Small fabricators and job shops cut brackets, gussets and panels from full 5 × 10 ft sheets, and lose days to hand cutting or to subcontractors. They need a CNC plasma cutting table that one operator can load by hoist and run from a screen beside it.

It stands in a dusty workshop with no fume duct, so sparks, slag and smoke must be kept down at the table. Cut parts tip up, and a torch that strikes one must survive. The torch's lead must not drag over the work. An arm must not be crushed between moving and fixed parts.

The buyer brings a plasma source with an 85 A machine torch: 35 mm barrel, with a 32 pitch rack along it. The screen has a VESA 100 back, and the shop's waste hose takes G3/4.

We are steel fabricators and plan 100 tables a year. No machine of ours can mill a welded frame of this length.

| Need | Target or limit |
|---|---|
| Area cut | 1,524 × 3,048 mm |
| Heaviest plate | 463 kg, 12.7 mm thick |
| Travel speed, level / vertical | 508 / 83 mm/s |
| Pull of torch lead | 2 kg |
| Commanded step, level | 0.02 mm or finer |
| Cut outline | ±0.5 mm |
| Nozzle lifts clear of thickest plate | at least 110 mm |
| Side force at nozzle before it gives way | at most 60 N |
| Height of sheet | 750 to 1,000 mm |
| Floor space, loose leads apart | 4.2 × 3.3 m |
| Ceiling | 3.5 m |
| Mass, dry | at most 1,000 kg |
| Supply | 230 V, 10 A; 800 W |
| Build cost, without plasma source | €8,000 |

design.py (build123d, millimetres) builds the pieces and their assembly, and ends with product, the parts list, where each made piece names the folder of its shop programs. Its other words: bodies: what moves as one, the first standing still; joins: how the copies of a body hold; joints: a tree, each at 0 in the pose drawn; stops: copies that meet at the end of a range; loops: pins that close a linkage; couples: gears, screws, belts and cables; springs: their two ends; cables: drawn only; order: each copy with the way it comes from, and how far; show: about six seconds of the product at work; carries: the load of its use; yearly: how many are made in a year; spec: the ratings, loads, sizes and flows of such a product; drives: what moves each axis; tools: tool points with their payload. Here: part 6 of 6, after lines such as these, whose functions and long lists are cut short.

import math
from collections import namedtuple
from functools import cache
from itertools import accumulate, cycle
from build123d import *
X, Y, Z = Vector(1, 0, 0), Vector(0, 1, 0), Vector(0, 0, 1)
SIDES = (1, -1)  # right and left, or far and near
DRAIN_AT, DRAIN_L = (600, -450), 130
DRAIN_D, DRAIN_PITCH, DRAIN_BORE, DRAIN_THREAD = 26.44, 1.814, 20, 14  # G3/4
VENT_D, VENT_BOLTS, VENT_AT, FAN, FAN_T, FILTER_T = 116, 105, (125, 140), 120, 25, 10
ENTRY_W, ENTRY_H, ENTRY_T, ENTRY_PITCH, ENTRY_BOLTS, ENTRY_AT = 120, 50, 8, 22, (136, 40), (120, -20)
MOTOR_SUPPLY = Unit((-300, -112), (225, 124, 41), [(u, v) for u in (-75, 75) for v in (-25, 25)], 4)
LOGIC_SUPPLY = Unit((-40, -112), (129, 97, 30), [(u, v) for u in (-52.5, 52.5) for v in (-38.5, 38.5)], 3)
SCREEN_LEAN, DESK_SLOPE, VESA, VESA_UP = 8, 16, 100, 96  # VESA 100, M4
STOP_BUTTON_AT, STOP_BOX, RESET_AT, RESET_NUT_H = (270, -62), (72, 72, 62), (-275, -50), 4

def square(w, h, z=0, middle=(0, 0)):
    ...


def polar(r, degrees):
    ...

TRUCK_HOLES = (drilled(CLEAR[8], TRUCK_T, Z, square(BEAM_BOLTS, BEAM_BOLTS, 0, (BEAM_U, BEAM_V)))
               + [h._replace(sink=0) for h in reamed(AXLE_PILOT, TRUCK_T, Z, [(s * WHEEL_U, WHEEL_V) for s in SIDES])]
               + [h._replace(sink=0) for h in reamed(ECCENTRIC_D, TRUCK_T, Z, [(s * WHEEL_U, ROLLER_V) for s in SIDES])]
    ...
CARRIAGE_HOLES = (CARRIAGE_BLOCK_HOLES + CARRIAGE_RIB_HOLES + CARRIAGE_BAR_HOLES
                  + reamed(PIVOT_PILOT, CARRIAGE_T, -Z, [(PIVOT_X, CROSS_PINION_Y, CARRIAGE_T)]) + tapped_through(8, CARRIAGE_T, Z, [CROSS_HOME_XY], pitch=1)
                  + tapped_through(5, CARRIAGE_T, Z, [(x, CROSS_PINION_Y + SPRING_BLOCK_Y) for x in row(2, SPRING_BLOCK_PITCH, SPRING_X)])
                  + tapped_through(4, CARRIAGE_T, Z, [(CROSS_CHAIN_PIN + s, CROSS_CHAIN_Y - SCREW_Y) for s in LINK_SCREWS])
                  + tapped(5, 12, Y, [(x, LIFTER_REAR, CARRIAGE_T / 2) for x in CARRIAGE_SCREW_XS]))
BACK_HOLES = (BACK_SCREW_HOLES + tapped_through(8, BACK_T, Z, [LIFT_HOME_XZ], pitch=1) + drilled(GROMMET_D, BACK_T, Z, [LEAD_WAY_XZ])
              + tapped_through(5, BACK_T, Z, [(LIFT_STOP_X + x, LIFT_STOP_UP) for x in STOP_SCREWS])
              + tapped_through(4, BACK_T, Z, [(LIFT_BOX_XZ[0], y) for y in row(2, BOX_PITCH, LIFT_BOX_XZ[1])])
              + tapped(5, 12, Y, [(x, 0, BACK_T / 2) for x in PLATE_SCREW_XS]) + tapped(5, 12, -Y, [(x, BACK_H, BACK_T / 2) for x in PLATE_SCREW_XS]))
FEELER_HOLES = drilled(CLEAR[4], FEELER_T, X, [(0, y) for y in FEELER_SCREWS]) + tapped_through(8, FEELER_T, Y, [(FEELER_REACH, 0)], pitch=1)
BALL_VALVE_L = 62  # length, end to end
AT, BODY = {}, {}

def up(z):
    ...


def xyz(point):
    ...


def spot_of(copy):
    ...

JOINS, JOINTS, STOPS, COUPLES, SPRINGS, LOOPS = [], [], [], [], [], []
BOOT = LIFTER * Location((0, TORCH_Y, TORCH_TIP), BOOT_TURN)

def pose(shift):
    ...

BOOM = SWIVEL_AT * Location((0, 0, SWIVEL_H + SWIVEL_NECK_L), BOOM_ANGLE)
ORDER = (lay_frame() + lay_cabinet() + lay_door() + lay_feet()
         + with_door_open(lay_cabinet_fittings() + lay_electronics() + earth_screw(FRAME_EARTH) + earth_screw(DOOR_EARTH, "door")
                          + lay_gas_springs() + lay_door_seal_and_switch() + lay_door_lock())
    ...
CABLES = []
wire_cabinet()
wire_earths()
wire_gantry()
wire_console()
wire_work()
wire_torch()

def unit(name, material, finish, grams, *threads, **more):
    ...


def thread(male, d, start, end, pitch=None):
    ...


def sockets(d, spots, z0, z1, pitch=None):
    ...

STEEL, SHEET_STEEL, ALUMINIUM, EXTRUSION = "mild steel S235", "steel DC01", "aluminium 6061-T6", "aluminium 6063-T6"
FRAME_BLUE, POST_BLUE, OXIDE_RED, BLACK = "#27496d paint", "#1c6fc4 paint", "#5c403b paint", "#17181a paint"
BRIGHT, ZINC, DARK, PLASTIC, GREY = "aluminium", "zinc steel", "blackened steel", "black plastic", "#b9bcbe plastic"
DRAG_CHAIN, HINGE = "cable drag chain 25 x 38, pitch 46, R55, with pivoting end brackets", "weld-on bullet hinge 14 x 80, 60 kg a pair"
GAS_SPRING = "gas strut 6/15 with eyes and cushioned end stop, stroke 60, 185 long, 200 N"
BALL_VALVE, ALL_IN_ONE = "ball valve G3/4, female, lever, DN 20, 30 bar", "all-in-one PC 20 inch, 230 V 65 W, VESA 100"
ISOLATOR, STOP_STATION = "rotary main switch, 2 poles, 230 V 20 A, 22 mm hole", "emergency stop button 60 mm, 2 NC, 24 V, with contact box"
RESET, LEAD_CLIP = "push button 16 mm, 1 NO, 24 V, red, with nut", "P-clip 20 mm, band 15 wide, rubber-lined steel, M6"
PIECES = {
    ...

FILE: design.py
    "Drain valve": unit(BALL_VALVE, "brass CW617N", "brass", 260,
                        *[thread(False, DRAIN_D, X * s * BALL_VALVE_L / 2, X * s * (BALL_VALVE_L / 2 - DRAIN_THREAD), DRAIN_PITCH) for s in SIDES]),
    "Drain lever": unit(BALL_VALVE, STEEL, "red paint", 70),
    "Hinge pin": unit(HINGE, STEEL, FRAME_BLUE, 58),
    "Hinge ring": unit(HINGE, "brass C360", "brass", 0.9),
    "Hinge sleeve": unit(HINGE, STEEL, FRAME_BLUE, 35),
    "Gas spring tube": unit(GAS_SPRING, STEEL, BLACK, 52),
    "Gas spring rod": unit(GAS_SPRING, "steel C45", "chrome", 27),
    "Earth ring": unit("bare ring terminal 6 mm2, M5", "copper", "copper", 2),
    "Lead clip": unit(LEAD_CLIP, STEEL, ZINC, 13),
    "Lead clip liner": unit(LEAD_CLIP, "rubber", "black rubber", 3, flexible=True),
    "Stepper driver": unit("stepper driver 24 to 80 V, 4.2 A, step and direction", ALUMINIUM, BLACK, 280),
    "Shunt regulator": unit("shunt regulator 52 V with brake resistor 10 ohm 50 W", ALUMINIUM, BLACK, 190),
    "Motion controller": unit("Ethernet motion controller, 4 axes, 24 V 8 W", ALUMINIUM, "#44484d paint", 320),
    "Height controller": unit("torch height controller, 50:1 arc voltage input, 24 V 3 W", "ABS", GREY, 220),
    "Motor supply": unit("enclosed power supply 48 V 600 W, 12.5 A, 225 x 124 x 41", ALUMINIUM, BRIGHT, 980, *sockets(4, MOTOR_SUPPLY.holes, 0, 6)),
    "Logic supply": unit("enclosed power supply 24 V 108 W, 4.5 A, 129 x 97 x 30", ALUMINIUM, BRIGHT, 340, *sockets(3, LOGIC_SUPPLY.holes, 0, 6)),
    "DIN rail": unit("DIN rail 35 x 7.5, 300 long", STEEL, ZINC, 105),
    "Terminal row": unit("row of 14 DIN rail terminal blocks 24 A, with earth terminal and rail clip", "PA6", GREY, 130),
    "Breaker": unit("circuit breaker with 30 mA residual current trip (RCBO), 2 poles, C10, 230 V 10 A, with rail clip", "PA6", "white plastic", 230),
    "Contactor": unit("contactor 230 V 12 A, coil 24 V 3 W, with rail clip", "PA6", GREY, 330),
    "Safety relay": unit("safety relay, 2 channels, 24 V 2 W, with rail clip", "PA6", "yellow plastic", 210),
    "Wire duct": unit("slotted wiring duct 60 x 60, 840 long", "PVC", GREY, 280),
    "Duct cover": unit("clip-on cover for wiring duct 60, 840 long", "PVC", GREY, 140),
    "Fan": unit("fan 120 x 25, 24 V 3 W", "PBT-GF30", PLASTIC, 150, *sockets(4, square(VENT_BOLTS, VENT_BOLTS), 0, FAN_T)),
    "Air filter": unit("fan grille 120 with filter mat", "ABS", PLASTIC, 70),
    "Cable entry": unit("split cable entry frame with 10 slit grommets, strain relief clamps and brass inserts", "PA6", PLASTIC, 75, *sockets(4, square(*ENTRY_BOLTS), 0, ENTRY_T)),
    "Main switch knob": unit(ISOLATOR, "PA6", "red plastic", 30, thread(True, 22, (0, 0, 0), (0, 0, -12), 1)),
    "Main switch": unit(ISOLATOR, "PA6", PLASTIC, 130, *sockets(22, [(0, 0)], 0, -14, 1)),
    "Stop button": unit(STOP_STATION, "PA6", "#c0281e plastic", 50, thread(True, 22, (0, 0, 0), (0, 0, -13), 1)),
    "Stop box": unit(STOP_STATION, "ABS", "#1d1f5e plastic", 150, *sockets(22, [(0, 0)], 0, -14, 1)),
    "Reset button": unit(RESET, "PA6", "#c0281e plastic", 12, thread(True, 16, (0, 0, 0), (0, 0, -14), 1)),
    "Reset nut": unit(RESET, "PA6", PLASTIC, 1, *sockets(16, [(0, 0)], 0, RESET_NUT_H, 1)),
    "PC": unit(ALL_IN_ONE, "ABS", PLASTIC, 3900, *sockets(4, square(VESA, VESA), 0, 10)),
    "Screen": unit(ALL_IN_ONE, "glass", "#dfe6e6 plastic", 290),
    "Keyboard": unit("wireless keyboard with touch pad and rubber feet", "ABS", "#2a2b2d plastic", 420),
    "Steel sheet": unit("steel sheet 2680 x 1574 x 3, the work", STEEL, "#d2cbbc paint", 99300, prop=True),
}
for name in ("Track screw", "Rack screw"):
    PIECES[name]["finish"] = "steel"
for name, holes in (("Truck plate", TRUCK_HOLES), ("Carriage plate", CARRIAGE_HOLES), ("Lifter back", BACK_HOLES), ("Feeler arm", FEELER_HOLES)):
    PIECES[name]["threads"] = [thread(False, 8, h.at, h.at + h.along * (h.tap_depth - 2), 1) for h in holes if (h.tap, h.pitch) == (8, 1)]


def show():
    def move(start, end, frames):
        return [start + (end - start) * (1 - math.cos(math.pi * (k + 1) / frames)) / 2 for k in range(frames)]

    def bearing_from_post(shift):
        x, y, _ = BOOT.position + shift - BOOM.position
        return math.degrees(math.atan2(y, x))

    home, centre, clear, radius = Vector(), Vector(-450, -750), Z * 76, 45
    edge = centre + X * radius
    path = move(home, clear, 9) + move(clear, edge + clear, 20) + move(edge + clear, edge, 9)
    path += [centre + Vector(polar(radius, a)) for a in range(20, 361, 20)]
    path += move(edge, edge + clear / 4, 4) + move(edge + clear / 4, clear / 4, 20) + move(clear / 4, home, 4)
    return [{"move": pose(p) | {"boom": round(bearing_from_post(p) - bearing_from_post(home), 2)}, "seconds": 1 / 12, "steady": True} for p in path]


product = {
    "name": "CNC plasma cutting table",
    "yearly": 100,
    "pieces": PIECES,
    "bodies": BODY,
    "joins": JOINS,
    "joints": JOINTS,
    "stops": STOPS,
    "loops": LOOPS,
    "couples": COUPLES,
    "springs": SPRINGS,
    # 230 V 10 A: mains plug, main switch, C10 breaker with 30 mA trip, terminals; from there to logic supply, PC and contactor.
    # Plate, frame, door, pan, post and console have earth wires, the gantry the motor cables' earth cores.
    # 85 A of cutting current return by the work clamp, and by the bare slats and holders, to the pan's tab.
    # 48 V 12.5 A: motor supply, behind the contactor, to four 80 V drivers of 4.2 A each; the shunt regulator takes 270 W of braking at 52 V.
    # 24 V 4.5 A: logic supply to motion controller, height controller, interface board, safety relay, contactor coil, switches and fan.
    # Right travel motor, 2.8 A: driver 1, by the long chain. Left travel motor, 2.8 A: driver 2, by long chain and beam.
    # Cross motor, 2.8 A: driver 3, and lift motor, 3 A: driver 4, both by long chain, beam and cross chain. The steppers have no brake or encoder.
    # Cross home, lift home, float and breakaway switches: lifter's sensor box, cross chain, cores 1 to 4 of the right truck's junction box.
    # Each truck's home and far limit switches share a core there, 5 right and 6 left. All six go on by the long chain to J2 of the interface board.
    # Stop and reset buttons: through arm and post to the safety relay, which drops the contactor and the torch relay's supply.
    # Door switch: in series with the stop button on both channels, so that nothing moves or fires while the cabinet is open.
    # Torch start: relay contact at J5, arc voltage and arc-on: height controller, both to the plasma control plug. PC: Ethernet to the motion controller.
    "cables": CABLES,
    "order": ORDER,
    "drives": [{"joint": "gantry", "by": ["Travel motor-1", "Travel motor shaft-1"], "rated": 310, "peak": 840, "speed": 508},  # the sum of this motor and its twin on the left truck
               {"joint": "carriage", "by": ["Travel motor-3", "Travel motor shaft-3"], "rated": 155, "peak": 420, "speed": 508},
               {"joint": "lift", "by": ["Lift motor-1", "Lift motor shaft-1"], "rated": 400, "peak": 1200, "speed": 83}],
    "tools": [{"on": "Torch nozzle-1", "at": xyz(BOOT.position), "payload_kg": 2}],
    "carries": [{"on": [f"Slat-{k}" for k in range(6, 66)], "newtons": 4540}],  # a 463 kg plate
    "show": show(),
    "spec": {"grams": 850000,  # an estimate: dry, without the sheet
             "mates": [["Console yoke-1", "VESA 100"], ["Drain valve-1", "G3/4"]],
             "volts": 230, "watts": 800,
             "flows": [{"of": "water", "bar": 0.03, "in": xyz((spot_of("Drain nipple-1") * up(DRAIN_L - 5)).position), "out": xyz((spot_of("Drain valve-1") * Pos(BALL_VALVE_L / 2 - 5, 0)).position),
                        "open": {"drain lever": 90}, "shut": {"drain lever": 0}, "bore": 18}]},
}
